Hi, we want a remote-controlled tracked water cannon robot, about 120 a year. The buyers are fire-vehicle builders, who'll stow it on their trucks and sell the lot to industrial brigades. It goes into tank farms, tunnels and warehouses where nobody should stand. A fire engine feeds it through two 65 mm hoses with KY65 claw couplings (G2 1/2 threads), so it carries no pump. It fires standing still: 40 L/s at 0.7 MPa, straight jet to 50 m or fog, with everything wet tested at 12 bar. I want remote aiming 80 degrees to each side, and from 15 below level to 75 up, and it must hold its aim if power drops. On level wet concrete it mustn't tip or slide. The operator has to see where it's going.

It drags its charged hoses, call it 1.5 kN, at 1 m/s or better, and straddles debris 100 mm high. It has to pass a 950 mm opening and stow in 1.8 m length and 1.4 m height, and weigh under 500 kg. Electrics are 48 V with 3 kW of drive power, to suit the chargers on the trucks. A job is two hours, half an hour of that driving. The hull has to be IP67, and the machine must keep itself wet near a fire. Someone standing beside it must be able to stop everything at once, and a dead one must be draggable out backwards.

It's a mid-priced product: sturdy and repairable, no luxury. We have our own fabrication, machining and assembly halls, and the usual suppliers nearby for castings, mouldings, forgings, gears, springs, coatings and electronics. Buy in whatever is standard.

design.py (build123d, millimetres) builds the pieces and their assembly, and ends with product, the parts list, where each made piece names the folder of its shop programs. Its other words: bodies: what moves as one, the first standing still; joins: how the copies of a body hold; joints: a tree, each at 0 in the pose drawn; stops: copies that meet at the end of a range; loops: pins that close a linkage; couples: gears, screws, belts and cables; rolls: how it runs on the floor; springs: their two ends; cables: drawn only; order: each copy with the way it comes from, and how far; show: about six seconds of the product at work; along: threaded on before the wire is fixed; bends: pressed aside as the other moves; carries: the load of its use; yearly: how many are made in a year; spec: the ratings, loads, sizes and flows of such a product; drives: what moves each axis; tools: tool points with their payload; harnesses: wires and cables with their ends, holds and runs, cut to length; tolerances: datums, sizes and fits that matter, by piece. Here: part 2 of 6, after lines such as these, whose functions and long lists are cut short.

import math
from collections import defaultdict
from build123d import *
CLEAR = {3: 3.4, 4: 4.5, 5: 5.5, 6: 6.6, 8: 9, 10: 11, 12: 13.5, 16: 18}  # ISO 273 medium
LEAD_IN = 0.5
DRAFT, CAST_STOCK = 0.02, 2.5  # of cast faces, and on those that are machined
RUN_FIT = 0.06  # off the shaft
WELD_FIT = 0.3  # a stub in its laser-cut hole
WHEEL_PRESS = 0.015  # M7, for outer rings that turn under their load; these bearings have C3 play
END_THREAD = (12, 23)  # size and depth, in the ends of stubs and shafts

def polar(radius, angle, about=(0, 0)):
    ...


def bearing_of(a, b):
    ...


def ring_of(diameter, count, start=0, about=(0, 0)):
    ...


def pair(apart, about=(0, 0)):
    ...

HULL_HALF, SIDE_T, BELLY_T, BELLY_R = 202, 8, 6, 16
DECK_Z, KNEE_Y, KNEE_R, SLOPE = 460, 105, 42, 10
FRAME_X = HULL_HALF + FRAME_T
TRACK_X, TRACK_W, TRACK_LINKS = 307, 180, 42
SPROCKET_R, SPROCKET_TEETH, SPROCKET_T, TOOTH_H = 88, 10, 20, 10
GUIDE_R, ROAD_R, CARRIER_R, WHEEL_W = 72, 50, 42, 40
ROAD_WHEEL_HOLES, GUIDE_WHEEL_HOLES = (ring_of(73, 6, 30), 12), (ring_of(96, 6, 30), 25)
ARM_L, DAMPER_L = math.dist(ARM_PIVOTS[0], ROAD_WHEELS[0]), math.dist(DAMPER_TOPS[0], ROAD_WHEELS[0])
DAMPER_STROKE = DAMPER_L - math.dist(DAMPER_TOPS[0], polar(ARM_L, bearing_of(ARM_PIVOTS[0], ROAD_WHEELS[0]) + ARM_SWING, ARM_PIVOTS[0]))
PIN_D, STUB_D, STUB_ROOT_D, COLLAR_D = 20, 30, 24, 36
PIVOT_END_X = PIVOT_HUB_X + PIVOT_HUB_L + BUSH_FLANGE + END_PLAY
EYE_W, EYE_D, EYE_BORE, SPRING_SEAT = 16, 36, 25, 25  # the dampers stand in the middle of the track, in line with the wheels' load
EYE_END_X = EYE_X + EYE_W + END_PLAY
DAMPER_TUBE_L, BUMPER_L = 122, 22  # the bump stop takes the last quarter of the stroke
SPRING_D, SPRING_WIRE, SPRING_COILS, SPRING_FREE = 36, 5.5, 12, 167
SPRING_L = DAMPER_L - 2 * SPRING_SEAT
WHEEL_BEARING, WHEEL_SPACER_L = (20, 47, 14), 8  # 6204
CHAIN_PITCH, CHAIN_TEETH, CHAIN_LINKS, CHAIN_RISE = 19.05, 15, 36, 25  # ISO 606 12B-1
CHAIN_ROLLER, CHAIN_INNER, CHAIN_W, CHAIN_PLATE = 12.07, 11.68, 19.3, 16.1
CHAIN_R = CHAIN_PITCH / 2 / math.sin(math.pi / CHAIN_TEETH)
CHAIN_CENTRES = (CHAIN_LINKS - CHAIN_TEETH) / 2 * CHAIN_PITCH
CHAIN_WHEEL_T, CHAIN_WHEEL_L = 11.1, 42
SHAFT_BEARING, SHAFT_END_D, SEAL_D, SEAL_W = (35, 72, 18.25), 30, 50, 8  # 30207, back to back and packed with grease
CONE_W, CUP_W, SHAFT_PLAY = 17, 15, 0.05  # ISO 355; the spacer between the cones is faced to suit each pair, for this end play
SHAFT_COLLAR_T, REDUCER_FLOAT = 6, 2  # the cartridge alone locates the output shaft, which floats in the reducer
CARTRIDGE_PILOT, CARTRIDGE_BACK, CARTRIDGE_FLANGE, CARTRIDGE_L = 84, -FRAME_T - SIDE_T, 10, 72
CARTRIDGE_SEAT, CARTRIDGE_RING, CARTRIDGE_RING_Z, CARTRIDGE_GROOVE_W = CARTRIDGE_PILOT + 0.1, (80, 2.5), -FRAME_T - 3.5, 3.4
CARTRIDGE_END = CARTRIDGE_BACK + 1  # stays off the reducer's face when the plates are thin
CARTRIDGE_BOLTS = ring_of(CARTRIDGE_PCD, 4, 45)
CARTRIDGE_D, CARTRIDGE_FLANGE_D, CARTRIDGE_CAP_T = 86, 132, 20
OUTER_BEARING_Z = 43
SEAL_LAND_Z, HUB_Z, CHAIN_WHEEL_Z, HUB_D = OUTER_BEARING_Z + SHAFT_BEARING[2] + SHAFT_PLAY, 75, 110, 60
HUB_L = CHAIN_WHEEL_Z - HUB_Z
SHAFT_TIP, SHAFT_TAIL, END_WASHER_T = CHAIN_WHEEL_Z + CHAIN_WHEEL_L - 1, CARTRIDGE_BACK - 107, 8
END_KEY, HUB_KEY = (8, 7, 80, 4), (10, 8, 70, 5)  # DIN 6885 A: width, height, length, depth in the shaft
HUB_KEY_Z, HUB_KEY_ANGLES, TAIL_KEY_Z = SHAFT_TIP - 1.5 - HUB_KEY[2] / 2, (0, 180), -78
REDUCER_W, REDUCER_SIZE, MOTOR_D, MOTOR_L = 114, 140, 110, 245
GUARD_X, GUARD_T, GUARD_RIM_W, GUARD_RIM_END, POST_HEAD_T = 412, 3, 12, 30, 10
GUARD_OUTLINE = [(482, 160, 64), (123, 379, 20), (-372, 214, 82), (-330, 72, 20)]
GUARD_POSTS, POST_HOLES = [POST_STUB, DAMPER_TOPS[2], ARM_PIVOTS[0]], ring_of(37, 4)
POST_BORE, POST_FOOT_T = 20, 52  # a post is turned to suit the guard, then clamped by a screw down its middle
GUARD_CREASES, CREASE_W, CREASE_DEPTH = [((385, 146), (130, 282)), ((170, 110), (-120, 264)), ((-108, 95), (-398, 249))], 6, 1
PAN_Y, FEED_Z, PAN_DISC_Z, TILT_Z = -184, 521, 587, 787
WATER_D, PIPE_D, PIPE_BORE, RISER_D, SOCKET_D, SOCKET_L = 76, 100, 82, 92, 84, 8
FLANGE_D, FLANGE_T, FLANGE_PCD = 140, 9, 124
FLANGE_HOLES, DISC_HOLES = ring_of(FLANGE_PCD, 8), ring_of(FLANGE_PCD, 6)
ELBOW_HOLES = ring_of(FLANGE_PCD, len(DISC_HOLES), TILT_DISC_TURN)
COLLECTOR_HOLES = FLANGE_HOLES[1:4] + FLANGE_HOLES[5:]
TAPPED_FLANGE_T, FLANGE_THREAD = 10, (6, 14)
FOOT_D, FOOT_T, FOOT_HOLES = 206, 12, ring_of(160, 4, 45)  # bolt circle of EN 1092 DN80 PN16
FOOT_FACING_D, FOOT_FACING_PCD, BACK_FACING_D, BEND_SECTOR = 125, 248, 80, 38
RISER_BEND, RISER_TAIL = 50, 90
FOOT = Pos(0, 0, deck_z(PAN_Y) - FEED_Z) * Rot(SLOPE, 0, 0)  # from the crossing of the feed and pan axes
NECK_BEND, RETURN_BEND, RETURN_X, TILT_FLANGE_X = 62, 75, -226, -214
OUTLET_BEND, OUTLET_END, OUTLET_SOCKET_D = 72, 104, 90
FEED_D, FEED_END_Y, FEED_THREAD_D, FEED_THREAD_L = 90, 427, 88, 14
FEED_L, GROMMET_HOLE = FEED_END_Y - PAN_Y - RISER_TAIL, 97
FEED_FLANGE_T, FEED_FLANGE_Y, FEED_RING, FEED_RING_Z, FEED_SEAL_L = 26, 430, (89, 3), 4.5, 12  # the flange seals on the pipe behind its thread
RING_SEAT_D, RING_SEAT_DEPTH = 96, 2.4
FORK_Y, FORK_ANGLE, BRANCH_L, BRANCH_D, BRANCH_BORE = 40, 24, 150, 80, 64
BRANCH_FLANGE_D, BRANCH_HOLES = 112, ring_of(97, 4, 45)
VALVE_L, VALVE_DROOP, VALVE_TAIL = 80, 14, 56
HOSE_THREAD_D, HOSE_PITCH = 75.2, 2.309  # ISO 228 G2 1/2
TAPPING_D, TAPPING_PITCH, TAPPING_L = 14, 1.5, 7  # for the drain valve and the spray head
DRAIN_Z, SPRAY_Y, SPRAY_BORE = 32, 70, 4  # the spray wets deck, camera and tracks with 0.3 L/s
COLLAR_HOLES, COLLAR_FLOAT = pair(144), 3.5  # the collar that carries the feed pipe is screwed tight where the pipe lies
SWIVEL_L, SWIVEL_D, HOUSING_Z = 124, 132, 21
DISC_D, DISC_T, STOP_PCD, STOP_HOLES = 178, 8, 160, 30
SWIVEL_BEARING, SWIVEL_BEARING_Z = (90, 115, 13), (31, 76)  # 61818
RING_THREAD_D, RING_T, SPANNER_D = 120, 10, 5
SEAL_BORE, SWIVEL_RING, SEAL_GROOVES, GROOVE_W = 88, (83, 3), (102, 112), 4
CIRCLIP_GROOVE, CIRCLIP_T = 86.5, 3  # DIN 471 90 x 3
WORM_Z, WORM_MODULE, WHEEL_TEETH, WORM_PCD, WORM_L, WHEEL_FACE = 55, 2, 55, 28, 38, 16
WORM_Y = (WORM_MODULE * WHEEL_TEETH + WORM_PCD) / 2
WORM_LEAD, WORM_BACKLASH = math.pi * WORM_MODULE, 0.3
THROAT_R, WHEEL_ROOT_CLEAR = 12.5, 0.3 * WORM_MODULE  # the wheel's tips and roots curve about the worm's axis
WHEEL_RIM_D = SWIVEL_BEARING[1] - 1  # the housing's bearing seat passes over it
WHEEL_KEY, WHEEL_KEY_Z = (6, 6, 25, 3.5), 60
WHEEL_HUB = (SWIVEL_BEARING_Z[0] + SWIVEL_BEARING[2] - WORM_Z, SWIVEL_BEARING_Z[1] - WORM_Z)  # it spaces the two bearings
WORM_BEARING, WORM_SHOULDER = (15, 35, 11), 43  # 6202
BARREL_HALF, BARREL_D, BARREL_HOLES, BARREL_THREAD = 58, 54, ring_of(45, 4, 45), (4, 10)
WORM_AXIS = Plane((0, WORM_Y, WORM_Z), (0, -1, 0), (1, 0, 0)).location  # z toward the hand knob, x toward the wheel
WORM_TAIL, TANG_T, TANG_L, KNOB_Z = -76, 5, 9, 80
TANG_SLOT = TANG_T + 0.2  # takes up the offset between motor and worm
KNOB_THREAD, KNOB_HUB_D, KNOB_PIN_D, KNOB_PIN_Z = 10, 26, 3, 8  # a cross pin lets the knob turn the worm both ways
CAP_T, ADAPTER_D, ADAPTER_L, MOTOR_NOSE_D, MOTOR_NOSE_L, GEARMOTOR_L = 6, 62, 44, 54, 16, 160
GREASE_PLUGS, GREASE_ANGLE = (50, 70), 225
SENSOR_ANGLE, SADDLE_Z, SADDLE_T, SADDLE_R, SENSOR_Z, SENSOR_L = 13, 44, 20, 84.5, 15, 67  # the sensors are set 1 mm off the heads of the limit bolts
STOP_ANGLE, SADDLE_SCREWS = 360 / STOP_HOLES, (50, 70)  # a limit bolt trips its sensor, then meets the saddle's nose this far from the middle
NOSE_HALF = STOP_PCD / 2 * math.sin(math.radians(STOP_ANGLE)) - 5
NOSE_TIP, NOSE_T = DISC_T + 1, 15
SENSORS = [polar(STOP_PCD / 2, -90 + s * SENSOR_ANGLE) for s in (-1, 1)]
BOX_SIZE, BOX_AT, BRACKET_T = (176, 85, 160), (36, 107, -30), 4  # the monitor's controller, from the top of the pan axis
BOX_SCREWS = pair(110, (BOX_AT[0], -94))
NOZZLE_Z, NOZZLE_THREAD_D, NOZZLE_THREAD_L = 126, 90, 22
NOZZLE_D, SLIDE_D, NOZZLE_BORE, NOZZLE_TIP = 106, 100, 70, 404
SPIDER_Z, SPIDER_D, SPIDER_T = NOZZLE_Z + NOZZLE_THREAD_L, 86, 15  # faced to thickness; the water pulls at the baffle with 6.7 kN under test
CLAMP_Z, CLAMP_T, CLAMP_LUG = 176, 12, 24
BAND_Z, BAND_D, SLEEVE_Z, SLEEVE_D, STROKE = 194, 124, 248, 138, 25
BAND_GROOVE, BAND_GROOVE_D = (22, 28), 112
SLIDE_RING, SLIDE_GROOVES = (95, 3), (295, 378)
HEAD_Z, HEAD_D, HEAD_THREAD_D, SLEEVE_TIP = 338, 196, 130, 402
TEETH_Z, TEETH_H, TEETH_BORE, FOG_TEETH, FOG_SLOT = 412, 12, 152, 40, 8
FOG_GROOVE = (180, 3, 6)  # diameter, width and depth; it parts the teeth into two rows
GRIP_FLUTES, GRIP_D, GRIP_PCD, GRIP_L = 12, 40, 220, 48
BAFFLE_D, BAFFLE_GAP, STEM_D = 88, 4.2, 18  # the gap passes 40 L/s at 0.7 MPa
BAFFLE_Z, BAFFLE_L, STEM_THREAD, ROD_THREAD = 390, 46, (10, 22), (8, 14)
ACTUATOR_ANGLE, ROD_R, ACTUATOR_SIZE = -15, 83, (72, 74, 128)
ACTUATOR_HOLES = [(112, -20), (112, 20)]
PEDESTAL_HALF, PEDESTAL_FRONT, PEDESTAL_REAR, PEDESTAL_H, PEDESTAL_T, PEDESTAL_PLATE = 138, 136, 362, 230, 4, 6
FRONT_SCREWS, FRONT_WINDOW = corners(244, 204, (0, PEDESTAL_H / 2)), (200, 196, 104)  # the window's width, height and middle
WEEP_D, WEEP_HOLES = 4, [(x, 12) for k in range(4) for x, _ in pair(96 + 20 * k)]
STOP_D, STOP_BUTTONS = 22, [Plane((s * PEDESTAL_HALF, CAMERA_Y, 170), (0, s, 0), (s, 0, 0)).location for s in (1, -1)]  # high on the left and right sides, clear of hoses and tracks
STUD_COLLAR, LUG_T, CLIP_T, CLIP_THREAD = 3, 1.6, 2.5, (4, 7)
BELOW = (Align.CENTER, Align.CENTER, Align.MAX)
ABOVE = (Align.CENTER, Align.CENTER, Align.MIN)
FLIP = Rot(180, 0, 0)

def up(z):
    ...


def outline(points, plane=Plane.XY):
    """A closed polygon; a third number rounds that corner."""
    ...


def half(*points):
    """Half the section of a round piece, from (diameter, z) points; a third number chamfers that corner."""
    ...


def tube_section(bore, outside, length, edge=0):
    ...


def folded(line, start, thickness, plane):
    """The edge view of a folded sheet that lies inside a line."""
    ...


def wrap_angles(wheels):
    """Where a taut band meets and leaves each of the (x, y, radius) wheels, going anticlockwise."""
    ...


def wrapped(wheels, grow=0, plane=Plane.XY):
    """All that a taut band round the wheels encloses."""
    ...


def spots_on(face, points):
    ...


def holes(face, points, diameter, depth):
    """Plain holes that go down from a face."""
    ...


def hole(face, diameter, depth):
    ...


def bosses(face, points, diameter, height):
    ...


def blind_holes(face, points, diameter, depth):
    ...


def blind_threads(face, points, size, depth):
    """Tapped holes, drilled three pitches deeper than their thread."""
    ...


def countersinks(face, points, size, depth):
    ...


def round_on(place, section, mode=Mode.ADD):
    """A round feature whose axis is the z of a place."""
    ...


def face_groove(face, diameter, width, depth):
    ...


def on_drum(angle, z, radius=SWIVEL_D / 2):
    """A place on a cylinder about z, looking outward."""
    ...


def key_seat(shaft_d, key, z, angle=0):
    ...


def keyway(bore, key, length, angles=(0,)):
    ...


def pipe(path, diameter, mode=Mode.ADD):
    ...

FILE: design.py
def wheel(radius, lightening=()):
    side, seat, land = WHEEL_W / 2, WHEEL_BEARING[1] - WHEEL_PRESS, WHEEL_SPACER_L / 2
    with BuildPart() as disc:
        revolve(half((seat, -side, LEAD_IN), (2 * radius, -side, 3), (2 * radius, side, 3), (seat, side, LEAD_IN), (seat, land), (41, land), (41, -land), (seat, -land)))
        if lightening:
            holes(up(side), *lightening, WHEEL_W)
    return disc.part


def make_road_wheel():
    return wheel(ROAD_R, ROAD_WHEEL_HOLES)


def make_guide_wheel():
    return wheel(GUIDE_R, GUIDE_WHEEL_HOLES)


def make_carrier_roller():
    return wheel(CARRIER_R)


def make_wheel_spacer():
    with BuildPart() as spacer:
        revolve(tube_section(PIN_D + 0.4, 27, WHEEL_SPACER_L, 0.3))
    return spacer.part


def make_damper_body():
    """The upper eye lies about y at the origin; the damper hangs along +z."""
    end, floor = DAMPER_TUBE_L, DAMPER_TUBE_L - 16 - DAMPER_STROKE
    with BuildPart() as body:
        revolve(half((0, 14), (14, 14), (14, SPRING_SEAT - 4), (SPRING_D, SPRING_SEAT - 4), (SPRING_D, SPRING_SEAT), (24, SPRING_SEAT), (24, end, 1), (10.1, end), (10.1, end - 8), (20.1, end - 8), (20.1, floor), (0, floor)))
        Cylinder(EYE_D / 2, EYE_W, rotation=(90, 0, 0))
        Cylinder(EYE_BORE / 2, EYE_W, rotation=(90, 0, 0), mode=Mode.SUBTRACT)
    return body.part


def make_damper_rod():
    seat, piston = DAMPER_L - SPRING_SEAT, DAMPER_TUBE_L - 8
    with BuildPart() as rod:
        revolve(half((0, piston - 8), (20, piston - 8), (20, piston), (10, piston), (10, seat - 4), (24, seat - 4), (24, seat), (SPRING_D, seat), (SPRING_D, seat + 4), (14, seat + 4), (14, DAMPER_L - 14), (0, DAMPER_L - 14)))
        with Locations(up(DAMPER_L)):
            Cylinder(EYE_D / 2, EYE_W, rotation=(90, 0, 0))
            Cylinder(EYE_BORE / 2, EYE_W, rotation=(90, 0, 0), mode=Mode.SUBTRACT)
    return rod.part


def make_bump_stop():
    seat = DAMPER_L - SPRING_SEAT - 4
    with BuildPart() as bumper:
        revolve(half((10, seat - BUMPER_L), (18, seat - BUMPER_L), (23, seat), (10, seat)))
    return bumper.part


def make_suspension_spring():
    with BuildPart() as spring:
        pipe(Edge.make_helix(SPRING_L / SPRING_COILS, SPRING_L, (SPRING_D - SPRING_WIRE) / 2), SPRING_WIRE)
        Box(2 * SPRING_D, 2 * SPRING_D, SPRING_L, align=ABOVE, mode=Mode.INTERSECT)  # ground ends
    return spring.part


# ======== Track drive

def make_cartridge():
    seat, floor = SHAFT_BEARING[1], CARTRIDGE_BACK + SHAFT_BEARING[2]
    low, high = (CARTRIDGE_RING_Z + s * CARTRIDGE_GROOVE_W / 2 for s in (-1, 1))
    groove = (CARTRIDGE_PILOT, low), (CARTRIDGE_RING[0], low), (CARTRIDGE_RING[0], high), (CARTRIDGE_PILOT, high)
    with BuildPart() as housing:
        revolve(half((seat, CARTRIDGE_END, LEAD_IN), (CARTRIDGE_PILOT, CARTRIDGE_END, LEAD_IN), *groove, (CARTRIDGE_PILOT, 0), (CARTRIDGE_FLANGE_D, 0, LEAD_IN), (CARTRIDGE_FLANGE_D, CARTRIDGE_FLANGE, 1),
                     (CARTRIDGE_D, CARTRIDGE_FLANGE), (CARTRIDGE_D, CARTRIDGE_L, 2), (seat, CARTRIDGE_L, 1), (seat, OUTER_BEARING_Z), (64, OUTER_BEARING_Z), (64, floor), (seat, floor)))
        holes(up(CARTRIDGE_FLANGE), CARTRIDGE_BOLTS, CLEAR[10], CARTRIDGE_FLANGE)
    return housing.part


def make_cartridge_cap():  # shuts the sprocket's cartridge on its O-ring, and takes its four screws
    with BuildPart() as cap:
        revolve(half((0, 0), (CARTRIDGE_FLANGE_D, 0, 2), (CARTRIDGE_FLANGE_D, CARTRIDGE_CAP_T, LEAD_IN), *cap_recess()))
        holes(up(CARTRIDGE_CAP_T), CARTRIDGE_BOLTS, 10, CARTRIDGE_CAP_T)
    return cap.part


def cap_recess():
    step, floor = CARTRIDGE_CAP_T - SIDE_T - 1, 4
    return [(CARTRIDGE_SEAT + 1.5, CARTRIDGE_CAP_T), (CARTRIDGE_SEAT, CARTRIDGE_CAP_T - 1.5), (CARTRIDGE_SEAT, step), (SEAL_D, step), (SEAL_D, floor), (0, floor)]


def drive_shaft(*tail):
    """The tail ends at the back of the collar."""
    d = SHAFT_BEARING[0]
    with BuildPart() as shaft:
        revolve(half(*tail, (44, tail[-1][1], LEAD_IN), (44, CARTRIDGE_BACK), (d, CARTRIDGE_BACK), (d, SHAFT_TIP, 1), (0, SHAFT_TIP)))
        blind_threads(up(SHAFT_TIP), [(0, 0)], *END_THREAD)
        for angle in HUB_KEY_ANGLES:
            key_seat(d, HUB_KEY, HUB_KEY_Z, angle)
    return shaft.part


def make_output_shaft():
    with BuildPart() as shaft:
        add(drive_shaft((0, SHAFT_TAIL), (SHAFT_END_D - 0.02, SHAFT_TAIL, 1), (SHAFT_END_D - 0.02, CARTRIDGE_BACK - SHAFT_COLLAR_T + REDUCER_FLOAT)))
        key_seat(SHAFT_END_D, END_KEY, TAIL_KEY_Z)
    return shaft.part


def make_sprocket_shaft():
    return drive_shaft((0, CARTRIDGE_BACK - SHAFT_COLLAR_T))


def make_shaft_spacer():
    with BuildPart() as spacer:
        revolve(tube_section(SHAFT_BEARING[0] + 0.4, 44, SEAL_LAND_Z - CARTRIDGE_BACK - 2 * CONE_W, 0.3))
    return spacer.part


def make_end_washer():
    with BuildPart() as washer:
        revolve(tube_section(13, 46, END_WASHER_T, LEAD_IN))
    return washer.part


def make_seal_sleeve():
    bore, length = SHAFT_BEARING[0] + 0.05, HUB_Z - SEAL_LAND_Z
    with BuildPart() as sleeve:
        revolve(half((bore, 0, LEAD_IN), (SEAL_D, 0, 2), (SEAL_D, length, LEAD_IN), (bore, length, LEAD_IN)))
    return sleeve.part


def make_chain_spacer():  # stands on the output shaft where the other has its sprocket
    bore = SHAFT_BEARING[0] + 0.05
    with BuildPart() as spacer:
        revolve(tube_section(bore, SEAL_D + 4, HUB_L, LEAD_IN))
        keyway(SHAFT_BEARING[0], HUB_KEY, HUB_L, HUB_KEY_ANGLES)
    return spacer.part


def make_sprocket_hub():
    bore, shoulder = SHAFT_BEARING[0] + 0.05, TRACK_X - SPROCKET_T / 2 - FRAME_X - HUB_Z
    with BuildPart() as hub:
        revolve(half((bore, 0, LEAD_IN), (68, 0, 1), (68, shoulder), (HUB_D, shoulder), (HUB_D, HUB_L, 1), (bore, HUB_L, LEAD_IN)))
        keyway(SHAFT_BEARING[0], HUB_KEY, HUB_L, HUB_KEY_ANGLES)
    return hub.part


def make_track_sprocket():
    tip = SPROCKET_R + TOOTH_H
    with BuildPart() as sprocket:
        with BuildSketch():
            Circle(SPROCKET_R)
            with PolarLocations(0, SPROCKET_TEETH):
                Polygon((SPROCKET_R - 3, -13.5), (tip, -6), (tip, 6), (SPROCKET_R - 3, 13.5), align=None)
        extrude(amount=SPROCKET_T)
        hole(up(SPROCKET_T), HUB_D + WELD_FIT, SPROCKET_T)
        holes(up(SPROCKET_T), ring_of(120, 5), 26, SPROCKET_T)
    return sprocket.part


def make_chain_wheel():
    seat = 0.505 * CHAIN_ROLLER
    with BuildPart() as sprocket:
        with BuildSketch():
            Circle(50)
            with PolarLocations(CHAIN_R, CHAIN_TEETH):
                Circle(seat, mode=Mode.SUBTRACT)
                Polygon(polar(seat, -113), (6, -9.2), (6, 9.2), polar(seat, 113), align=None, mode=Mode.SUBTRACT)
        extrude(amount=CHAIN_WHEEL_T)
        Cylinder(69 / 2, CHAIN_WHEEL_L, align=ABOVE)
        hole(up(CHAIN_WHEEL_L), SHAFT_BEARING[0] + 0.02, CHAIN_WHEEL_L)
        keyway(SHAFT_BEARING[0], HUB_KEY, CHAIN_WHEEL_L, HUB_KEY_ANGLES)
    return sprocket.part


def chain_pins():
    """The pins of the chain, which has one of them on the far side of the wheel at its origin."""
    wrap, run, upper = CHAIN_TEETH / 4, CHAIN_CENTRES / CHAIN_PITCH, []
    for k in range(CHAIN_LINKS // 2 + 1):
        straight = min(max(k - wrap, 0), run)
        upper.append(polar(CHAIN_R, 180 - (k - straight) * 360 / CHAIN_TEETH, (straight * CHAIN_PITCH, 0)))
    return upper + [(x, -y) for x, y in upper[-2:0:-1]]


def make_chain():
    wheels = [(0, 0, CHAIN_R), (CHAIN_CENTRES, 0, CHAIN_R)]
    with BuildPart() as chain:
        with BuildSketch(Plane.XY.offset(CHAIN_INNER / 2), Plane.XY.offset(-CHAIN_W / 2)):
            add(wrapped(wheels, 5))
            add(wrapped(wheels, -6), mode=Mode.SUBTRACT)
            with Locations(*chain_pins()):
                Circle(CHAIN_PLATE / 2)
        extrude(amount=(CHAIN_W - CHAIN_INNER) / 2)
        bosses(up(-CHAIN_INNER / 2), chain_pins(), CHAIN_ROLLER, CHAIN_INNER)
    return chain.part


def make_drive_gearmotor():
    """Hollow-shaft bevel reducer about z, with its motor and brake along -x and a terminal box on top."""
    along = Plane((-REDUCER_SIZE / 2, 0, 0), z_dir=(-1, 0, 0)).location
    with BuildPart() as unit:
        Box(REDUCER_SIZE, REDUCER_SIZE, REDUCER_W)
        fillet(unit.edges().filter_by(Axis.Z), 14)
        round_on(along, half((0, 0), (96, 0), (96, 20), (MOTOR_D, 20), (MOTOR_D, 190, 2), (98, 190), (98, MOTOR_L, 5), (0, MOTOR_L)))
        with Locations((-95, MOTOR_D / 2 + 12, 0)):
            Box(40, 50, 70)
        hole(up(REDUCER_W / 2), 50.1, REDUCER_W)
        for face in (up(REDUCER_W / 2), FLIP * up(REDUCER_W / 2)):
            hole(face, 80, 8)
            holes(face, CARTRIDGE_BOLTS, 10, 22)
    return unit.part


def make_drive_hollow_shaft():
    with BuildPart() as shaft:
        Cylinder(25, REDUCER_W - 12)
        Cylinder(SHAFT_END_D / 2, REDUCER_W, mode=Mode.SUBTRACT)
        keyway(SHAFT_END_D, END_KEY, REDUCER_W)
    return shaft.part


# ======== Guards

def make_guard():
    with BuildPart() as guard:
        extrude(wrapped(GUARD_OUTLINE), GUARD_T)
        for post in GUARD_POSTS:
            holes(Pos(*post, GUARD_T), POST_HOLES, CLEAR[6], GUARD_T)
        with BuildSketch(Plane.XY.offset(GUARD_T)):
            for start, end in GUARD_CREASES:
                SlotCenterPoint((Vector(start) + Vector(end)) / 2, end, CREASE_W)
        extrude(amount=-CREASE_DEPTH, mode=Mode.SUBTRACT)
    return guard.part


def make_left_guard():
    return make_guard()


def make_right_guard():
    with BuildPart() as guard:
        add(make_guard())
        mirror(about=Plane.XZ, mode=Mode.REPLACE)
    return guard.part


def make_guard_rim():
    """A flat bar bent round the guard's edge, open along the bottom."""
    down = wrap_angles(GUARD_OUTLINE)[0][0]
    start, end = (polar(s * GUARD_RIM_END, down + 90, polar(w[2], down, w)) for s, w in ((1, GUARD_OUTLINE[-1]), (-1, GUARD_OUTLINE[0])))
    with BuildPart() as rim:
        extrude(wrapped(GUARD_OUTLINE), GUARD_RIM_W)
        extrude(wrapped(GUARD_OUTLINE, -GUARD_T), GUARD_RIM_W, mode=Mode.SUBTRACT)
        extrude(folded([start, end], -GUARD_T, 3 * GUARD_T, Plane.XY), GUARD_RIM_W, mode=Mode.SUBTRACT)
    return rim.part


def post_blank(foot_x):
    top = GUARD_X - foot_x
    with BuildPart() as blank:
        revolve(half((0, 0), (STUB_D, 0, LEAD_IN), (STUB_D, top - POST_HEAD_T), (50, top - POST_HEAD_T, LEAD_IN), (50, top, LEAD_IN), (0, top)))
    return blank.part


def guard_post(foot_x):
    top = GUARD_X - foot_x
    with BuildPart() as post:
        add(post_blank(foot_x))
        hole(up(top), CLEAR[12], top)
        hole(up(top), POST_BORE, top - POST_FOOT_T)
        holes(up(top), POST_HOLES, 6, POST_HEAD_T)
    return post.part


def make_upper_post():
    return guard_post(EYE_END_X)


def make_lower_post():
    return guard_post(PIVOT_END_X + END_WASHER_T)


# ======== Waterway

def ridged(width, front, back, front_draft=DRAFT, back_draft=DRAFT):
    """A slab between two heights, seen along x; its cast faces fall away from the parting at y = 0."""
    r = width / 2
    return outline([(-r, front), *[(0, front + r * front_draft)] * bool(front_draft), (r, front), (r, back), *[(0, back - r * back_draft)] * bool(back_draft), (-r, back)], Plane.YZ)


def flange(place, diameter, thickness, stock=0, faced_back=False):
    """A flange under a place whose y lies along the pull of the mould."""
    with BuildPart() as disc:
        extrude(ridged(diameter + 2, stock, -thickness - stock * faced_back, DRAFT * bool(stock), DRAFT * bool(stock or not faced_back)), diameter, both=True)
        Cylinder(diameter / 2, diameter, mode=Mode.INTERSECT)
    with Locations(place):
        add(disc.part)


def blend_neck(place, pipe_d):
    """Fills the corner between a pipe and the back of its flange."""
    r, back = pipe_d / 2, -TAPPED_FLANGE_T
    with BuildSketch(Plane.XZ) as blend:
        with BuildLine():
            arc = ThreePointArc((r + 5.5, back + 0.2), (r + 1.5, back - 1.8), (r - 0.3, back - 5.5))
            Polyline(arc @ 1, (r - 0.3, back + 0.2), arc @ 0)
        make_face()
    round_on(place, blend.sketch)


def riser_path(beyond=0):
    with BuildLine(Plane.YZ) as path:
        FilletPolyline((RISER_TAIL + beyond, 0), (0, 0), (0, PAN_DISC_Z - FEED_Z + beyond), radius=RISER_BEND)
    return path.wire()


def riser_blank(stock=0):
    """Foot, ribs, elbow and flange."""
    sole = FOOT.position.Z
    with BuildPart() as blank:
        extrude(outline([(-82, sole - 8), (-40, 22), (0, 0), (62, -30), (76, sole + 20)], Plane.YZ), 6, both=True)
        extrude(outline([(-42, 4), (0, 3), (42, 4), (42, 14), (0, 15), (-42, 14)], Plane.XY.offset(sole + 8)), 14 - sole)
        flange(FOOT * FLIP * Rot(0, 0, 90), FOOT_D, FOOT_T + 1.2, stock)
        pipe(riser_path(stock), RISER_D)
        flange(up(PAN_DISC_Z - FEED_Z) * Rot(0, 0, 90), FLANGE_D, TAPPED_FLANGE_T, stock)
        blend_neck(up(PAN_DISC_Z - FEED_Z), RISER_D)
    return blank.part


def make_riser():
    with BuildPart() as riser:
        add(riser_blank())
        pipe(riser_path(1), WATER_D, Mode.SUBTRACT)
        hole(Pos(0, RISER_TAIL) * Rot(-90, 0, 0), SOCKET_D, SOCKET_L)
        holes(up(PAN_DISC_Z - FEED_Z), DISC_HOLES, 6, TAPPED_FLANGE_T + 2)
        holes(FOOT * up(FOOT_T + 5), ring_of(FOOT_FACING_PCD, 4, 45), FOOT_FACING_D, 5)
        holes(FOOT * up(FOOT_T), FOOT_HOLES, CLEAR[16], FOOT_T)
    return riser.part


NECK_FLANGE = up(PAN_DISC_Z + SWIVEL_L - TILT_Z) * Rot(0, 180, 0)  # x points to the inside of the bend
RETURN_FLANGE = Plane((TILT_FLANGE_X, -2 * RETURN_BEND, 0), (0, 1, 0), (1, 0, 0)).location


def pan_body_path(beyond=0):
    with BuildLine() as path:
        Line((0, 0, NECK_FLANGE.position.Z - beyond), (0, 0, -NECK_BEND))
        TangentArc((0, 0, -NECK_BEND), (-NECK_BEND, 0, 0), tangent=(0, 0, 1))
        Line((-NECK_BEND, 0, 0), (RETURN_X, 0, 0))
        ThreePointArc((RETURN_X, 0, 0), (RETURN_X - RETURN_BEND, -RETURN_BEND, 0), (RETURN_X, -2 * RETURN_BEND, 0))
        Line((RETURN_X, -2 * RETURN_BEND, 0), (TILT_FLANGE_X + beyond, -2 * RETURN_BEND, 0))
    return path.wire()


def make_pan_body():
    with BuildPart() as body:
        flange(RETURN_FLANGE, FLANGE_D, FLANGE_T + CAST_STOCK)
        with BuildSketch(Plane(RETURN_FLANGE * up(-FLANGE_T))) as seats:  # faced for the screw heads, except inside the bend
            SlotArc(Edge.make_circle((PIPE_D + BACK_FACING_D) / 2 + 0.5, start_angle=BEND_SECTOR, end_angle=360 - BEND_SECTOR), BACK_FACING_D)
        extrude(seats.sketch, -FLANGE_T, mode=Mode.SUBTRACT)
        pipe(pan_body_path(), PIPE_D)
        flange(NECK_FLANGE, FLANGE_D, FLANGE_T, faced_back=True)
        for face in (NECK_FLANGE, RETURN_FLANGE):
            holes(face, FLANGE_HOLES[1:], CLEAR[6], FLANGE_T)
        pipe(pan_body_path(1), PIPE_BORE, Mode.SUBTRACT)
    return body.part


OUTLET_FLANGE = Pos(TILT_FLANGE_X + SWIVEL_L, 0, 0) * Rot(0, -90, 0)


def outlet_path(beyond=0):
    with BuildLine(Plane.XZ) as path:
        FilletPolyline((OUTLET_FLANGE.position.X - beyond, 0), (0, 0), (0, OUTLET_END + beyond), radius=OUTLET_BEND)
    return path.wire()


def outlet_blank(stock=0):
    with BuildPart() as blank:
        pipe(outlet_path(10), PIPE_D)
        extrude(ridged(PIPE_D + 2, OUTLET_END + stock, -PIPE_D, DRAFT * bool(stock), 0), -OUTLET_FLANGE.position.X, both=True, mode=Mode.INTERSECT)
        flange(OUTLET_FLANGE, FLANGE_D, TAPPED_FLANGE_T, stock)
        blend_neck(OUTLET_FLANGE, PIPE_D)
    return blank.part


def make_outlet_elbow():
    with BuildPart() as elbow:
        add(outlet_blank())
        pipe(outlet_path(1), PIPE_BORE, Mode.SUBTRACT)
        hole(up(OUTLET_END), OUTLET_SOCKET_D, SOCKET_L)
        holes(OUTLET_FLANGE, ELBOW_HOLES, 6, TAPPED_FLANGE_T + 2)
    return elbow.part


SPRAY_TAPPING = on_drum(-90, SPRAY_Y - PAN_Y - RISER_TAIL, FEED_D / 2)

def make_feed_pipe():
    end, thread = FEED_L, FEED_L - FEED_THREAD_L
    with BuildPart() as tube:
        revolve(half((WATER_D, 1 - SOCKET_L), (SOCKET_D - 0.2, 1 - SOCKET_L, LEAD_IN), (SOCKET_D - 0.2, 0), (FEED_D, 0), (FEED_D, thread, 0.8), (FEED_THREAD_D - 3, thread),
                     (FEED_THREAD_D - 3, thread + 4), (FEED_THREAD_D, thread + 4), (FEED_THREAD_D, end, 1.5), (WATER_D, end)))
        hole(SPRAY_TAPPING, TAPPING_D, 2 * TAPPING_L)
    return tube.part


def make_feed_flange():
    top, bore, floor = FEED_FLANGE_T, FEED_D + 0.2, FEED_RING[0] + 2 * FEED_RING[1]
    groove = (bore, FEED_RING_Z + GROOVE_W / 2), (floor, FEED_RING_Z + GROOVE_W / 2), (floor, FEED_RING_Z - GROOVE_W / 2), (bore, FEED_RING_Z - GROOVE_W / 2)
    with BuildPart() as ring:
        revolve(half((FEED_THREAD_D, FEED_SEAL_L), (bore, FEED_SEAL_L), *groove, (bore, 0, LEAD_IN), (FLANGE_D, 0, 1), (FLANGE_D, top, 1), (RING_SEAT_D, top), (RING_SEAT_D, top - RING_SEAT_DEPTH), (FEED_THREAD_D, top - RING_SEAT_DEPTH)))
        blind_threads(up(top), COLLECTOR_HOLES, *FLANGE_THREAD)
    return ring.part


BRANCH_FLANGES = [up(FORK_Y) * Rot(0, s * FORK_ANGLE, 0) * up(BRANCH_L) for s in (-1, 1)]
DRAIN_TAPPING = on_drum(90, DRAIN_Z, PIPE_D / 2)  # the lowest place behind the check flaps


def fork(trunk_d, branch_d, beyond=0, mode=Mode.ADD):
    """A trunk along z that ends in a ball, and its two branches."""
    with BuildSketch(Plane.XZ) as trunk:
        with BuildLine():
            Polyline((0, FORK_Y + trunk_d / 2), (0, -beyond), (trunk_d / 2, -beyond), (trunk_d / 2, FORK_Y))
            RadiusArc((0, FORK_Y + trunk_d / 2), (trunk_d / 2, FORK_Y), trunk_d / 2)
        make_face()
    revolve(trunk.sketch, mode=mode)
    with Locations(*[face * up(beyond) for face in BRANCH_FLANGES]):
        Cylinder(branch_d / 2, BRANCH_L + beyond - 5, align=BELOW, mode=mode)


def collector_blank(stock=0):
    with BuildPart() as blank:
        fork(PIPE_D, BRANCH_D)
        flange(FLIP, FLANGE_D, FLANGE_T, stock, faced_back=True)
        for face in BRANCH_FLANGES:
            flange(face, BRANCH_FLANGE_D, TAPPED_FLANGE_T, stock)
            blend_neck(face, BRANCH_D)
    return blank.part


def make_collector():
    with BuildPart() as collector:
        add(collector_blank())
        holes(FLIP, COLLECTOR_HOLES, CLEAR[6], FLANGE_T)
        for face in BRANCH_FLANGES:
            holes(face, BRANCH_HOLES, 6, TAPPED_FLANGE_T + 2)
        fork(PIPE_BORE, BRANCH_BORE, 1, Mode.SUBTRACT)
        hole(DRAIN_TAPPING, TAPPING_D, 2 * TAPPING_L)
    return collector.part


VALVE_MOUTH = up(VALVE_L) * Rot(-VALVE_DROOP, 0, 0) * up(VALVE_TAIL)


def make_inlet_valve():
    with BuildPart() as valve:
        revolve(half((0, 0), (BRANCH_FLANGE_D, 0), (BRANCH_FLANGE_D, FLANGE_T), (82, FLANGE_T), (82, 42), (98, 46), (98, VALVE_L), (0, VALVE_L)))
        with Locations(up(VALVE_L)):
            Sphere(54)
        round_on(VALVE_MOUTH, half((0, -VALVE_TAIL), (100, -VALVE_TAIL), (100, -34), (110, -34, 2), (110, 0, 3), (0, 0)))
        for angle in (0, 90):  # lugs of the swivel nut
            with Locations(VALVE_MOUTH * up(-17) * Rot(0, 0, angle + 45) * Rot(90, 0, 0)):
                Cylinder(8, 130)
        hole(up(VALVE_L), BRANCH_BORE, VALVE_L)
        with Locations(up(VALVE_L)):
            Sphere(42, mode=Mode.SUBTRACT)
        hole(VALVE_MOUTH, BRANCH_BORE, VALVE_TAIL)
        hole(VALVE_MOUTH, HOSE_THREAD_D, 20)
        holes(up(FLANGE_T), BRANCH_HOLES, CLEAR[6], FLANGE_T)
    return valve.part


def make_drain_valve():
    with BuildPart() as valve:
        revolve(half(*shank(TAPPING_D, TAPPING_L), (17, 0), (17, 26, 2), (0, 26)))
        hexagon(19, 0, 8)
        hole(up(26), 9, 12)
        hole(up(-TAPPING_L) * FLIP, 9, 12)
    return valve.part


def make_spray_head():
    """Its jet strikes a plate on two legs and spreads all round."""
    with BuildPart() as head:
        revolve(half(*shank(TAPPING_D, TAPPING_L), (16, 0), (16, 19), (26, 19), (26, 22, 1), (0, 22)))
        hexagon(19, 0, 7)
        with Locations(up(10)):
            Box(20, 11, 9, align=ABOVE, mode=Mode.SUBTRACT)
        hole(up(10), SPRAY_BORE, 10 + TAPPING_L)
    return head.part


def make_hose_coupling():
    with BuildPart() as coupling:
        revolve(half((BRANCH_BORE, -18), (HOSE_THREAD_D, -18), (HOSE_THREAD_D, 0), (96, 0), (96, 8), (116, 10, 2), (116, 38, 3), (98, 38), (98, 28), (BRANCH_BORE, 28)))
        with Locations(*spots_on(up(28), pair(88))):
            Box(9, 28, 22, align=ABOVE)  # claws
    return coupling.part


# ======== Swivel

def make_swivel_spigot():
    d, clip, nose = SWIVEL_BEARING[0], SWIVEL_BEARING_Z[1] + SWIVEL_BEARING[2], SEAL_BORE - 0.15
    grooves = [p for z in SEAL_GROOVES for p in ((nose, z - GROOVE_W / 2), (SWIVEL_RING[0], z - GROOVE_W / 2), (SWIVEL_RING[0], z + GROOVE_W / 2), (nose, z + GROOVE_W / 2))]
    with BuildPart() as spigot:
        revolve(half((WATER_D, 0), (RING_SEAT_D, 0), (DISC_D, 0, 1), (DISC_D, DISC_T, 1), (97, DISC_T), (97, SWIVEL_BEARING_Z[0]), (d, SWIVEL_BEARING_Z[0]),
                     (d, clip), (CIRCLIP_GROOVE, clip), (CIRCLIP_GROOVE, clip + CIRCLIP_T + 0.15), (d, clip + CIRCLIP_T + 0.15), (d, clip + 7), (nose, clip + 8),
                     *grooves, (nose, SWIVEL_L - 4, 1.5), (WATER_D, SWIVEL_L - 4)))
        hole(FLIP, RING_SEAT_D, RING_SEAT_DEPTH)
        countersinks(up(DISC_T), DISC_HOLES, 6, DISC_T)
        holes(up(DISC_T), ring_of(STOP_PCD, STOP_HOLES), 6, DISC_T)
        key_seat(d, WHEEL_KEY, WHEEL_KEY_Z)
    return spigot.part


def housing_blank(stock=0):
    """The drum and the worm's barrel."""
    with BuildPart() as blank:
        revolve(half((0, 0), (SWIVEL_D, 0), (SWIVEL_D, SWIVEL_L - 12), (FLANGE_D, SWIVEL_L - 8), (FLANGE_D, 2 * SWIVEL_L), (0, 2 * SWIVEL_L)))
        extrude(Rot(0, 0, 90) * ridged(FLANGE_D + 2, SWIVEL_L + stock, HOUSING_Z - stock, *[DRAFT * bool(stock)] * 2), FLANGE_D, both=True, mode=Mode.INTERSECT)
        round_on(WORM_AXIS, half((0, -BARREL_HALF - stock), (BARREL_D, -BARREL_HALF - stock), (BARREL_D + 2.4, 0), (BARREL_D, BARREL_HALF + stock), (0, BARREL_HALF + stock)))
    return blank.part


def housing_bore():
    seat, shoulder, thread = SWIVEL_BEARING[1], SWIVEL_BEARING_Z[1] + SWIVEL_BEARING[2], SWIVEL_BEARING_Z[0]
    return [(RING_THREAD_D, HOUSING_Z), (RING_THREAD_D, thread - 1), (RING_THREAD_D + 0.5, thread - 1), (RING_THREAD_D + 0.5, thread + 2), (seat, thread + 2), (seat, shoulder), (109, shoulder), (109, shoulder + 8.5),
            (SEAL_BORE + 2, shoulder + 8.5), (SEAL_BORE, shoulder + 10.5), (SEAL_BORE, SWIVEL_L - RING_SEAT_DEPTH), (RING_SEAT_D, SWIVEL_L - RING_SEAT_DEPTH), (RING_SEAT_D, SWIVEL_L)]


def make_swivel_housing():
    with BuildPart() as housing:
        add(housing_blank())
        revolve(half((0, HOUSING_Z), *housing_bore(), (0, SWIVEL_L)), mode=Mode.SUBTRACT)
        hole(WORM_AXIS * up(BARREL_HALF), WORM_BEARING[1], 2 * BARREL_HALF)
        for end in (WORM_AXIS, WORM_AXIS * FLIP):
            blind_threads(end * up(BARREL_HALF), BARREL_HOLES, *BARREL_THREAD)
        blind_threads(up(SWIVEL_L), FLANGE_HOLES, *FLANGE_THREAD)
        for z in GREASE_PLUGS:
            hole(on_drum(GREASE_ANGLE, z), 6, 10)
        for z in SADDLE_SCREWS:
            hole(on_drum(-90, z), 6, 10)
    return housing.part


SPANNER_HOLES = [on_drum(angle, -RING_T / 2, SWIVEL_D / 2 + 2) for angle in (45, 225)]


def make_bearing_ring():
    top = SWIVEL_BEARING_Z[0] - HOUSING_Z
    with BuildPart() as ring:
        revolve(half((97.6, -RING_T, LEAD_IN), (SWIVEL_D + 4, -RING_T, 1), (SWIVEL_D + 4, 0), (RING_THREAD_D - 3, 0), (RING_THREAD_D - 3, 3), (RING_THREAD_D, 3), (RING_THREAD_D, top, 1), (108, top), (108, top - 2), (97.6, top - 2)))
        for spot in SPANNER_HOLES:
            blind_holes(spot, [(0, 0)], SPANNER_D, 1.2 * SPANNER_D)
    return ring.part


def worm_wheel_blank():
    """z = 0 is the middle of the throat, level with the worm's axis."""
    (low, high), bore, side = WHEEL_HUB, SWIVEL_BEARING[0] + 0.12, WHEEL_FACE / 2
    with BuildPart() as blank:
        revolve(half((bore, low, LEAD_IN), (101, low, 2), (101, -side), (WHEEL_RIM_D, -side), (WHEEL_RIM_D, side), (101, side), (101, high, 2), (bore, high, LEAD_IN)))
        Torus(WORM_Y, THROAT_R, mode=Mode.SUBTRACT)
    return blank.part


def wheel_flank(reach, z, side):
    """The point of the wheel's flank that rolls on the worm's thread, so far from the worm's axis and z off the throat's middle."""
    r, rise, taper = math.hypot(reach, z), WORM_LEAD / math.tau, math.tan(math.radians(20))
    along = side * (WORM_LEAD / 4 + WORM_BACKLASH / 2 - (r - WORM_PCD / 2) * taper) + rise * math.atan2(z, reach)
    slope = -side * taper * reach / r - rise * z / r ** 2
    touch = (WORM_PCD / 2 - reach) / slope  # here the flank's normal meets the pitch point
    rolled = (touch - along) / (WORM_Y - WORM_PCD / 2)
    return polar(math.hypot(WORM_Y - reach, touch), math.degrees(math.atan2(touch, WORM_Y - reach) - rolled))


def wheel_gap(z):
    """A tooth gap on +x, cut across at one height: two flanks and a round root."""
    tip, root = (math.sqrt((WORM_PCD / 2 + WORM_MODULE + clear) ** 2 - z ** 2) for clear in (0, WHEEL_ROOT_CLEAR))
    mouth = WORM_Y - WHEEL_RIM_D / 2 - 0.5
    first, second = ([wheel_flank(reach, z, side) for reach in (tip, (tip + mouth) / 2, mouth)] for side in (-1, 1))
    floor = polar(WORM_Y - root, (bearing_of((0, 0), first[0]) + bearing_of((0, 0), second[0])) / 2)
    with BuildSketch(Plane.XY.offset(z)) as gap:
        with BuildLine():
            ThreePointArc(second[0], floor, first[0])
            ThreePointArc(*first)
            Line(first[2], second[2])
            ThreePointArc(*second[::-1])
        make_face()
    return gap.sketch


def make_worm_wheel():  # throated: its teeth wrap the worm and bear along lines; greased, and run in with its worm
    with BuildPart() as gap:
        loft([wheel_gap(k * (WHEEL_FACE + 1) / 4) for k in range(-2, 3)])
    with BuildPart() as gear:
        add(worm_wheel_blank())
        with PolarLocations(0, WHEEL_TEETH, 180 / WHEEL_TEETH):
            add(gap.part, mode=Mode.SUBTRACT)
        keyway(SWIVEL_BEARING[0], WHEEL_KEY, WHEEL_HUB[1])
    return gear.part


def worm_blank():
    tip, root, journal, end = WORM_PCD + 2 * WORM_MODULE, 21, WORM_BEARING[0], WORM_L / 2
    with BuildPart() as blank:
        revolve(half((0, WORM_TAIL), (journal, WORM_TAIL, LEAD_IN), (journal, -WORM_SHOULDER), (root, -WORM_SHOULDER), (root, -end), (tip, -end), (tip, end), (root, end), (root, WORM_SHOULDER),
                     (journal, WORM_SHOULDER), (journal, KNOB_Z, LEAD_IN), (7.8, KNOB_Z), (7.8, KNOB_Z + 3), (KNOB_THREAD, KNOB_Z + 3), (KNOB_THREAD, KNOB_Z + 15, 1), (0, KNOB_Z + 15)))
    return blank.part


KNOB_PIN = on_drum(0, KNOB_PIN_Z, KNOB_HUB_D / 2)


def make_worm():
    root, beyond = WORM_PCD / 2 - 1.25 * WORM_MODULE, WORM_PCD / 2 + 1.2 * WORM_MODULE
    gap = [(r, s * (WORM_LEAD / 4 + (r - WORM_PCD / 2) * math.tan(math.radians(20)))) for r, s in ((root, -1), (beyond, -1), (beyond, 1), (root, 1))]
    with BuildPart() as groove:
        sweep(outline(gap, Plane.XZ), Edge.make_helix(WORM_LEAD, WORM_LEAD, WORM_PCD / 2), is_frenet=True)
    with BuildPart() as worm:
        add(worm_blank(), rotation=(0, 0, 90))
        for turn in range(-4, 4):
            with Locations(up(turn * WORM_LEAD)):
                add(groove.part, mode=Mode.SUBTRACT)
        with Locations(up(WORM_TAIL)):
            Box(20, TANG_SLOT, TANG_L, align=ABOVE, mode=Mode.SUBTRACT)
        hole(up(KNOB_Z) * KNOB_PIN, KNOB_PIN_D, KNOB_HUB_D)
    return worm.part


def barrel_pilot():
    """The spigot of a cap, which holds the outer ring of a worm bearing."""
    reach = WORM_SHOULDER + WORM_BEARING[2] - BARREL_HALF
    return (29, -2), (29, reach), (WORM_BEARING[1] - RUN_FIT, reach, LEAD_IN), (WORM_BEARING[1] - RUN_FIT, 0)


def make_worm_cap():
    with BuildPart() as cap:
        revolve(half((15.5, -2), *barrel_pilot(), (BARREL_D, 0), (BARREL_D, CAP_T, LEAD_IN), (15.5, CAP_T)))
        holes(up(CAP_T), BARREL_HOLES, CLEAR[4], CAP_T)
    return cap.part


ADAPTER_SCREWS = [on_drum(angle, ADAPTER_L - MOTOR_NOSE_L / 2, ADAPTER_D / 2) for angle in (90, 270)]


def make_motor_adapter():
    with BuildPart() as adapter:
        revolve(half((20, -2), *barrel_pilot(), (ADAPTER_D, 0, 2), (ADAPTER_D, ADAPTER_L, LEAD_IN), (MOTOR_NOSE_D, ADAPTER_L, LEAD_IN), (MOTOR_NOSE_D, CAP_T), (20, CAP_T)))
        holes(up(CAP_T), BARREL_HOLES, CLEAR[4], CAP_T)
        for screw in ADAPTER_SCREWS:
            hole(screw, CLEAR[4], 6)
    return adapter.part


def make_monitor_motor():
    with BuildPart() as motor:
        revolve(half((12.1, -MOTOR_NOSE_L), (MOTOR_NOSE_D - RUN_FIT, -MOTOR_NOSE_L, 1), (MOTOR_NOSE_D - RUN_FIT, 0), (ADAPTER_D, 0, LEAD_IN), (ADAPTER_D, 48, 1), (60, 48), (60, GEARMOTOR_L - 12),
                     (ADAPTER_D, GEARMOTOR_L - 12), (ADAPTER_D, GEARMOTOR_L, 2), (0, GEARMOTOR_L), (0, 10), (12.1, 10)))
        for screw in ADAPTER_SCREWS:
            hole(up(-ADAPTER_L) * screw, 4, 14)
    return motor.part


def make_monitor_motor_shaft():
    root = -WORM_TAIL - BARREL_HALF - ADAPTER_L + 1
    with BuildPart() as shaft:
        revolve(half((0, root), (12, root), (12, 9.9), (0, 9.9)))
        with Locations(up(root)):
            Box(10, TANG_T - 0.04, TANG_L, align=BELOW)
    return shaft.part


SADDLE = Plane((0, -SADDLE_R, 0), (-1, 0, 0), (0, 1, 0)).location  # its outer face: y along the swivel, z toward the drum
SADDLE_EARS = SADDLE.inverse() * up(SADDLE_Z + SADDLE_T)


def saddle_blank():
    side = [(NOSE_HALF, NOSE_TIP), (NOSE_HALF, SADDLE_Z, 2), (28, SADDLE_Z, 3), (28, SADDLE_Z + SADDLE_T, 2), (8, SADDLE_Z + SADDLE_T, 2), (8, SADDLE_SCREWS[1] + 9, 4)]
    with BuildPart() as blank:
        extrude(outline(side + [(-x, *rest) for x, *rest in side[::-1]]), SADDLE_T)
    return blank.part


def make_sensor_saddle():
    with BuildPart() as saddle:
        add(saddle_blank())
        hole(SADDLE.inverse() * up(SWIVEL_L), SWIVEL_D, SWIVEL_L)
        with Locations(up(NOSE_T)):
            Box(4 * NOSE_HALF, 2 * (HOUSING_Z + 1), SADDLE_T, align=ABOVE, mode=Mode.SUBTRACT)  # clears the bearing ring
        holes(SADDLE_EARS, SENSORS, 8, SADDLE_T)
        holes(up(SADDLE_T), [(0, z) for z in SADDLE_SCREWS], CLEAR[6], SADDLE_T)
    return saddle.part


def make_limit_sensor():
    with BuildPart() as sensor:
        Cylinder(4, SENSOR_L, align=ABOVE)
        with BuildSketch(Plane.XY.offset(SADDLE_Z + SADDLE_T - SENSOR_Z)):
            RegularPolygon(6.5, 6, major_radius=False)
        extrude(amount=5)
    return sensor.part


BRACKET_Z = NECK_FLANGE.position.Z + FLANGE_T + BRACKET_T
BRACKET_LINE = [(BOX_AT[1], BOX_SCREWS[0][1] - 12), (BOX_AT[1], BRACKET_Z, 2 * BRACKET_T), (34, BRACKET_Z)]


def make_controller_bracket():
    with BuildPart() as bracket:
        extrude(folded(BRACKET_LINE, 0, BRACKET_T, Plane.YZ.offset(-34)), 174)
        hole(up(BRACKET_Z), PIPE_D + 8, BRACKET_T)
        holes(up(BRACKET_Z), FLANGE_HOLES[1:3], CLEAR[6], BRACKET_T)
        holes(Pos(0, BOX_AT[1] - BRACKET_T) * Rot(90, 0, 0), BOX_SCREWS, CLEAR[6], BRACKET_T)
    return bracket.part


# ======== Nozzle

def make_outlet_nipple():
    start = OUTLET_END + 1 - SOCKET_L
    with BuildPart() as nipple:
        revolve(half((PIPE_BORE, start), (OUTLET_SOCKET_D - 0.2, start, LEAD_IN), (OUTLET_SOCKET_D - 0.2, OUTLET_END), (PIPE_D, OUTLET_END), (PIPE_D, NOZZLE_Z), (NOZZLE_THREAD_D - 3, NOZZLE_Z),
                     (NOZZLE_THREAD_D - 3, NOZZLE_Z + GROOVE_W), (NOZZLE_THREAD_D, NOZZLE_Z + GROOVE_W), (NOZZLE_THREAD_D, SPIDER_Z, 1.5), (NOZZLE_BORE, SPIDER_Z), (NOZZLE_BORE, NOZZLE_Z)))
    return nipple.part


NOZZLE_CLIP = on_drum(-100, NOZZLE_Z + 43, NOZZLE_D / 2) * Rot(0, 0, 205)


def make_nozzle_body():
    slide, seat = SLIDE_D - 0.15, SPIDER_Z + SPIDER_T
    ring_seat = (NOZZLE_THREAD_D, NOZZLE_Z + RING_SEAT_DEPTH), (RING_SEAT_D, NOZZLE_Z + RING_SEAT_DEPTH), (RING_SEAT_D, NOZZLE_Z)
    grooves = [p for z in SLIDE_GROOVES for p in ((slide, z - GROOVE_W / 2), (SLIDE_RING[0], z - GROOVE_W / 2), (SLIDE_RING[0], z + GROOVE_W / 2), (slide, z + GROOVE_W / 2))]
    with BuildPart() as body:
        revolve(half(*ring_seat, (NOZZLE_D, NOZZLE_Z, 1), (NOZZLE_D, BAND_Z, LEAD_IN), (slide, BAND_Z), *grooves, (slide, NOZZLE_TIP, 2), (84, NOZZLE_TIP), (NOZZLE_BORE, NOZZLE_TIP - 10),
                     (NOZZLE_BORE, seat), (SPIDER_D + 0.4, seat), (SPIDER_D + 0.4, SPIDER_Z + 2), (NOZZLE_THREAD_D + 0.5, SPIDER_Z + 2), (NOZZLE_THREAD_D + 0.5, SPIDER_Z - 2), (NOZZLE_THREAD_D, SPIDER_Z - 2)))
        blind_threads(NOZZLE_CLIP, [(0, 0)], *CLIP_THREAD)
    return body.part


def make_spider():
    with BuildPart() as spider:
        with BuildSketch():
            Circle(SPIDER_D / 2)
            Circle(NOZZLE_BORE / 2, mode=Mode.SUBTRACT)
            with PolarLocations(20, 3):
                Rectangle(36, 11)
            Circle(14)
        extrude(amount=SPIDER_T)
        hole(up(SPIDER_T), 12.4, SPIDER_T)
    return spider.part


def make_stem():
    top = BAFFLE_Z - SPIDER_Z - SPIDER_T
    with BuildPart() as stem:
        revolve(half((0, -SPIDER_T - 17), (12, -SPIDER_T - 17, 1), (12, -3), (9.4, -3), (9.4, 0), (STEM_D, 0), (STEM_D, top), (0, top)))
        blind_threads(up(top), [(0, 0)], *STEM_THREAD)
    return stem.part


def make_baffle():
    lip = NOZZLE_TIP + BAFFLE_GAP - BAFFLE_Z
    with BuildPart() as baffle:
        revolve(half((10.2, 0), (STEM_D + 2, 0), (BAFFLE_D - 6, lip), (BAFFLE_D, lip), (BAFFLE_D, lip + 6, 1), (44, lip + 10), (38, lip + 12), (36, BAFFLE_L, 2), (10.2, BAFFLE_L)))
    return baffle.part


BAND_SCREW = on_drum(90, 14, BAND_D / 2)


def make_stop_band():
    with BuildPart() as band:
        length, (low, high) = SLEEVE_Z - BAND_Z, BAND_GROOVE
        revolve(half((SLIDE_D, 0, LEAD_IN), (BAND_D - 6, 0, 2), (BAND_D - 6, low), (BAND_GROOVE_D, low), (BAND_GROOVE_D, high), (BAND_D, high, 2), (BAND_D, length, LEAD_IN), (SLIDE_D, length, LEAD_IN)))
        hole(BAND_SCREW, 6, 14)
    return band.part


def make_pattern_sleeve():
    with BuildPart() as sleeve:
        revolve(half((SLIDE_D, SLEEVE_Z, 1.5), (BAND_D + 2, SLEEVE_Z), (SLEEVE_D, SLEEVE_Z + 14), (SLEEVE_D, HEAD_Z), (HEAD_THREAD_D - 3, HEAD_Z), (HEAD_THREAD_D - 3, HEAD_Z + 4), (HEAD_THREAD_D, HEAD_Z + 4),
                     (HEAD_THREAD_D, HEAD_Z + 22, 1.5), (123.8, HEAD_Z + 22), (123.8, SLEEVE_TIP), (122, SLEEVE_TIP), (SLIDE_D, SLEEVE_TIP - 9)))
    return sleeve.part


def fog_head_blank():
    top = TEETH_Z + TEETH_H
    with BuildPart() as blank:
        revolve(half((HEAD_THREAD_D, HEAD_Z), (HEAD_D - 12, HEAD_Z, 2), (HEAD_D - 4, HEAD_Z + GRIP_L), (HEAD_D, HEAD_Z + GRIP_L + 4), (HEAD_D, top, 4), (TEETH_BORE + 12, top), (TEETH_BORE, TEETH_Z),
                     (124, SLEEVE_TIP), (124, HEAD_Z + 26), (HEAD_THREAD_D + 0.5, HEAD_Z + 26), (HEAD_THREAD_D + 0.5, HEAD_Z + 22), (HEAD_THREAD_D, HEAD_Z + 22)))
    return blank.part


def make_fog_head():
    with BuildPart() as head:
        add(fog_head_blank())
        with Locations(up(TEETH_Z)), PolarLocations((HEAD_D + TEETH_BORE) / 4, FOG_TEETH):
            Box(40, FOG_SLOT, TEETH_H, align=ABOVE, mode=Mode.SUBTRACT)
        face_groove(up(TEETH_Z + TEETH_H), *FOG_GROOVE)
        holes(up(HEAD_Z + GRIP_L), ring_of(GRIP_PCD, GRIP_FLUTES, 180 / GRIP_FLUTES), GRIP_D, GRIP_L)
        blind_threads(up(HEAD_Z) * FLIP, [(ROD_R, 0)], *ROD_THREAD)
    return head.part


CLAMP_SCREW = Plane((CLAMP_LUG / 2, -NOZZLE_D / 2 - 14, CLAMP_T / 2), z_dir=(1, 0, 0)).location


def make_actuator_clamp():
    with BuildPart() as clamp:
        with BuildSketch():
            add(wrapped([(0, 0, NOZZLE_D / 2 + 7), *[(*p, 12) for p in ACTUATOR_HOLES]]))
            with Locations((0, -NOZZLE_D / 2 - 8)):
                RectangleRounded(CLAMP_LUG, 28, 3)
                Rectangle(3, 30, mode=Mode.SUBTRACT)
        extrude(amount=CLAMP_T)
        hole(up(CLAMP_T), NOZZLE_D, CLAMP_T)
        holes(up(CLAMP_T), ACTUATOR_HOLES, CLEAR[6], CLAMP_T)
        hole(CLAMP_SCREW, 6, CLAMP_LUG)
        hole(CLAMP_SCREW, CLEAR[6], CLAMP_LUG / 2)
    return clamp.part


def make_actuator_case():
    """The rod runs along z at the origin."""
    across, wide, long = ACTUATOR_SIZE
    with BuildPart() as case:
        with Locations((across / 2 - 12, 0)):
            Box(across, wide, long, align=ABOVE)
        fillet(case.edges().filter_by(Axis.Z).group_by(Axis.X)[-1], 22)
        chamfer(case.faces().sort_by(Axis.Z)[-1].edges(), 3)
        round_on(Pos(34, 0, long), half((0, 0), (40, 0), (40, 6, 2), (14, 6), (14, 12, 1), (0, 12)))  # manual override
        hole(up(long), 12.1, 30)
        hole(up(long - 30), 18.1, STROKE + 10)
        holes(Pos(-ROD_R, 0) * FLIP, ACTUATOR_HOLES, 6, 12)
    return case.part


def make_actuator_rod():
    nut, shoulder = ACTUATOR_SIZE[2] - 40 - STROKE, HEAD_Z - CLAMP_Z - CLAMP_T
    with BuildPart() as rod:
        revolve(half((0, nut), (18, nut), (18, nut + 10), (12, nut + 10), (12, shoulder), (8, shoulder), (8, shoulder + 11), (0, shoulder + 11)))
    return rod.part


# ======== Pedestal

PEDESTAL_LINE = [(-PEDESTAL_HALF, PEDESTAL_REAR), *[(x, y, 2 * PEDESTAL_T) for x, y in pair(2 * PEDESTAL_HALF, (0, PEDESTAL_FRONT + PEDESTAL_T))], (PEDESTAL_HALF, PEDESTAL_REAR)]
PEDESTAL_FACE = Pos(0, PEDESTAL_FRONT + PEDESTAL_T) * Rot(90, 0, 0)  # under the front cover: z forward, y up


def make_pedestal_wall():
    wide, high, middle = FRONT_WINDOW
    with BuildPart() as wall:
        extrude(folded(PEDESTAL_LINE, 0, PEDESTAL_T, Plane.XY), PEDESTAL_H)
        with BuildSketch(Plane(PEDESTAL_FACE * Pos(0, middle))):
            RectangleRounded(wide, high, 12)
        extrude(amount=-PEDESTAL_T, mode=Mode.SUBTRACT)
        holes(PEDESTAL_FACE, FRONT_SCREWS, 4, PEDESTAL_T)
        for button in STOP_BUTTONS:
            hole(button, STOP_D + 0.4, PEDESTAL_T)
    return wall.part


def make_pedestal_cover():
    with BuildPart() as cover:
        with BuildSketch(Plane(Pos(0, 1))):
            RectangleRounded(2 * PEDESTAL_HALF - 2, PEDESTAL_H + PEDESTAL_PLATE - 1, 3, align=(Align.CENTER, Align.MIN))
        extrude(amount=PEDESTAL_T)
        holes(up(PEDESTAL_T), [(0, FEED_Z - DECK_Z)], GROMMET_HOLE, PEDESTAL_T)
        holes(up(PEDESTAL_T), FRONT_SCREWS, CLEAR[4], PEDESTAL_T)
        holes(up(PEDESTAL_T), WEEP_HOLES, WEEP_D, PEDESTAL_T)
    return cover.part


def make_pedestal_back():
    side, top = PEDESTAL_HALF + 6, PEDESTAL_H + PEDESTAL_PLATE
    with BuildPart() as back:
        extrude(outline([(-side, 0), (side, 0), (side, top, 4), (-side, top, 4)]), PEDESTAL_PLATE)
        centre = Pos(0, FEED_Z - DECK_Z, PEDESTAL_PLATE)
        hole(centre, FEED_D + 2 * COLLAR_FLOAT + 1, PEDESTAL_PLATE)
        holes(centre, COLLAR_HOLES, 8, PEDESTAL_PLATE)
    return back.part


def make_pipe_collar():
    ring = (0, 0, FEED_D / 2 + 11)
    with BuildPart() as collar:
        extrude(wrapped([(*COLLAR_HOLES[0], 16), ring, (*COLLAR_HOLES[1], 16), ring]), PEDESTAL_PLATE)
        hole(up(PEDESTAL_PLATE), FEED_D + 0.6, PEDESTAL_PLATE)
        holes(up(PEDESTAL_PLATE), COLLAR_HOLES, 8 + 2 * COLLAR_FLOAT, PEDESTAL_PLATE)
    return collar.part
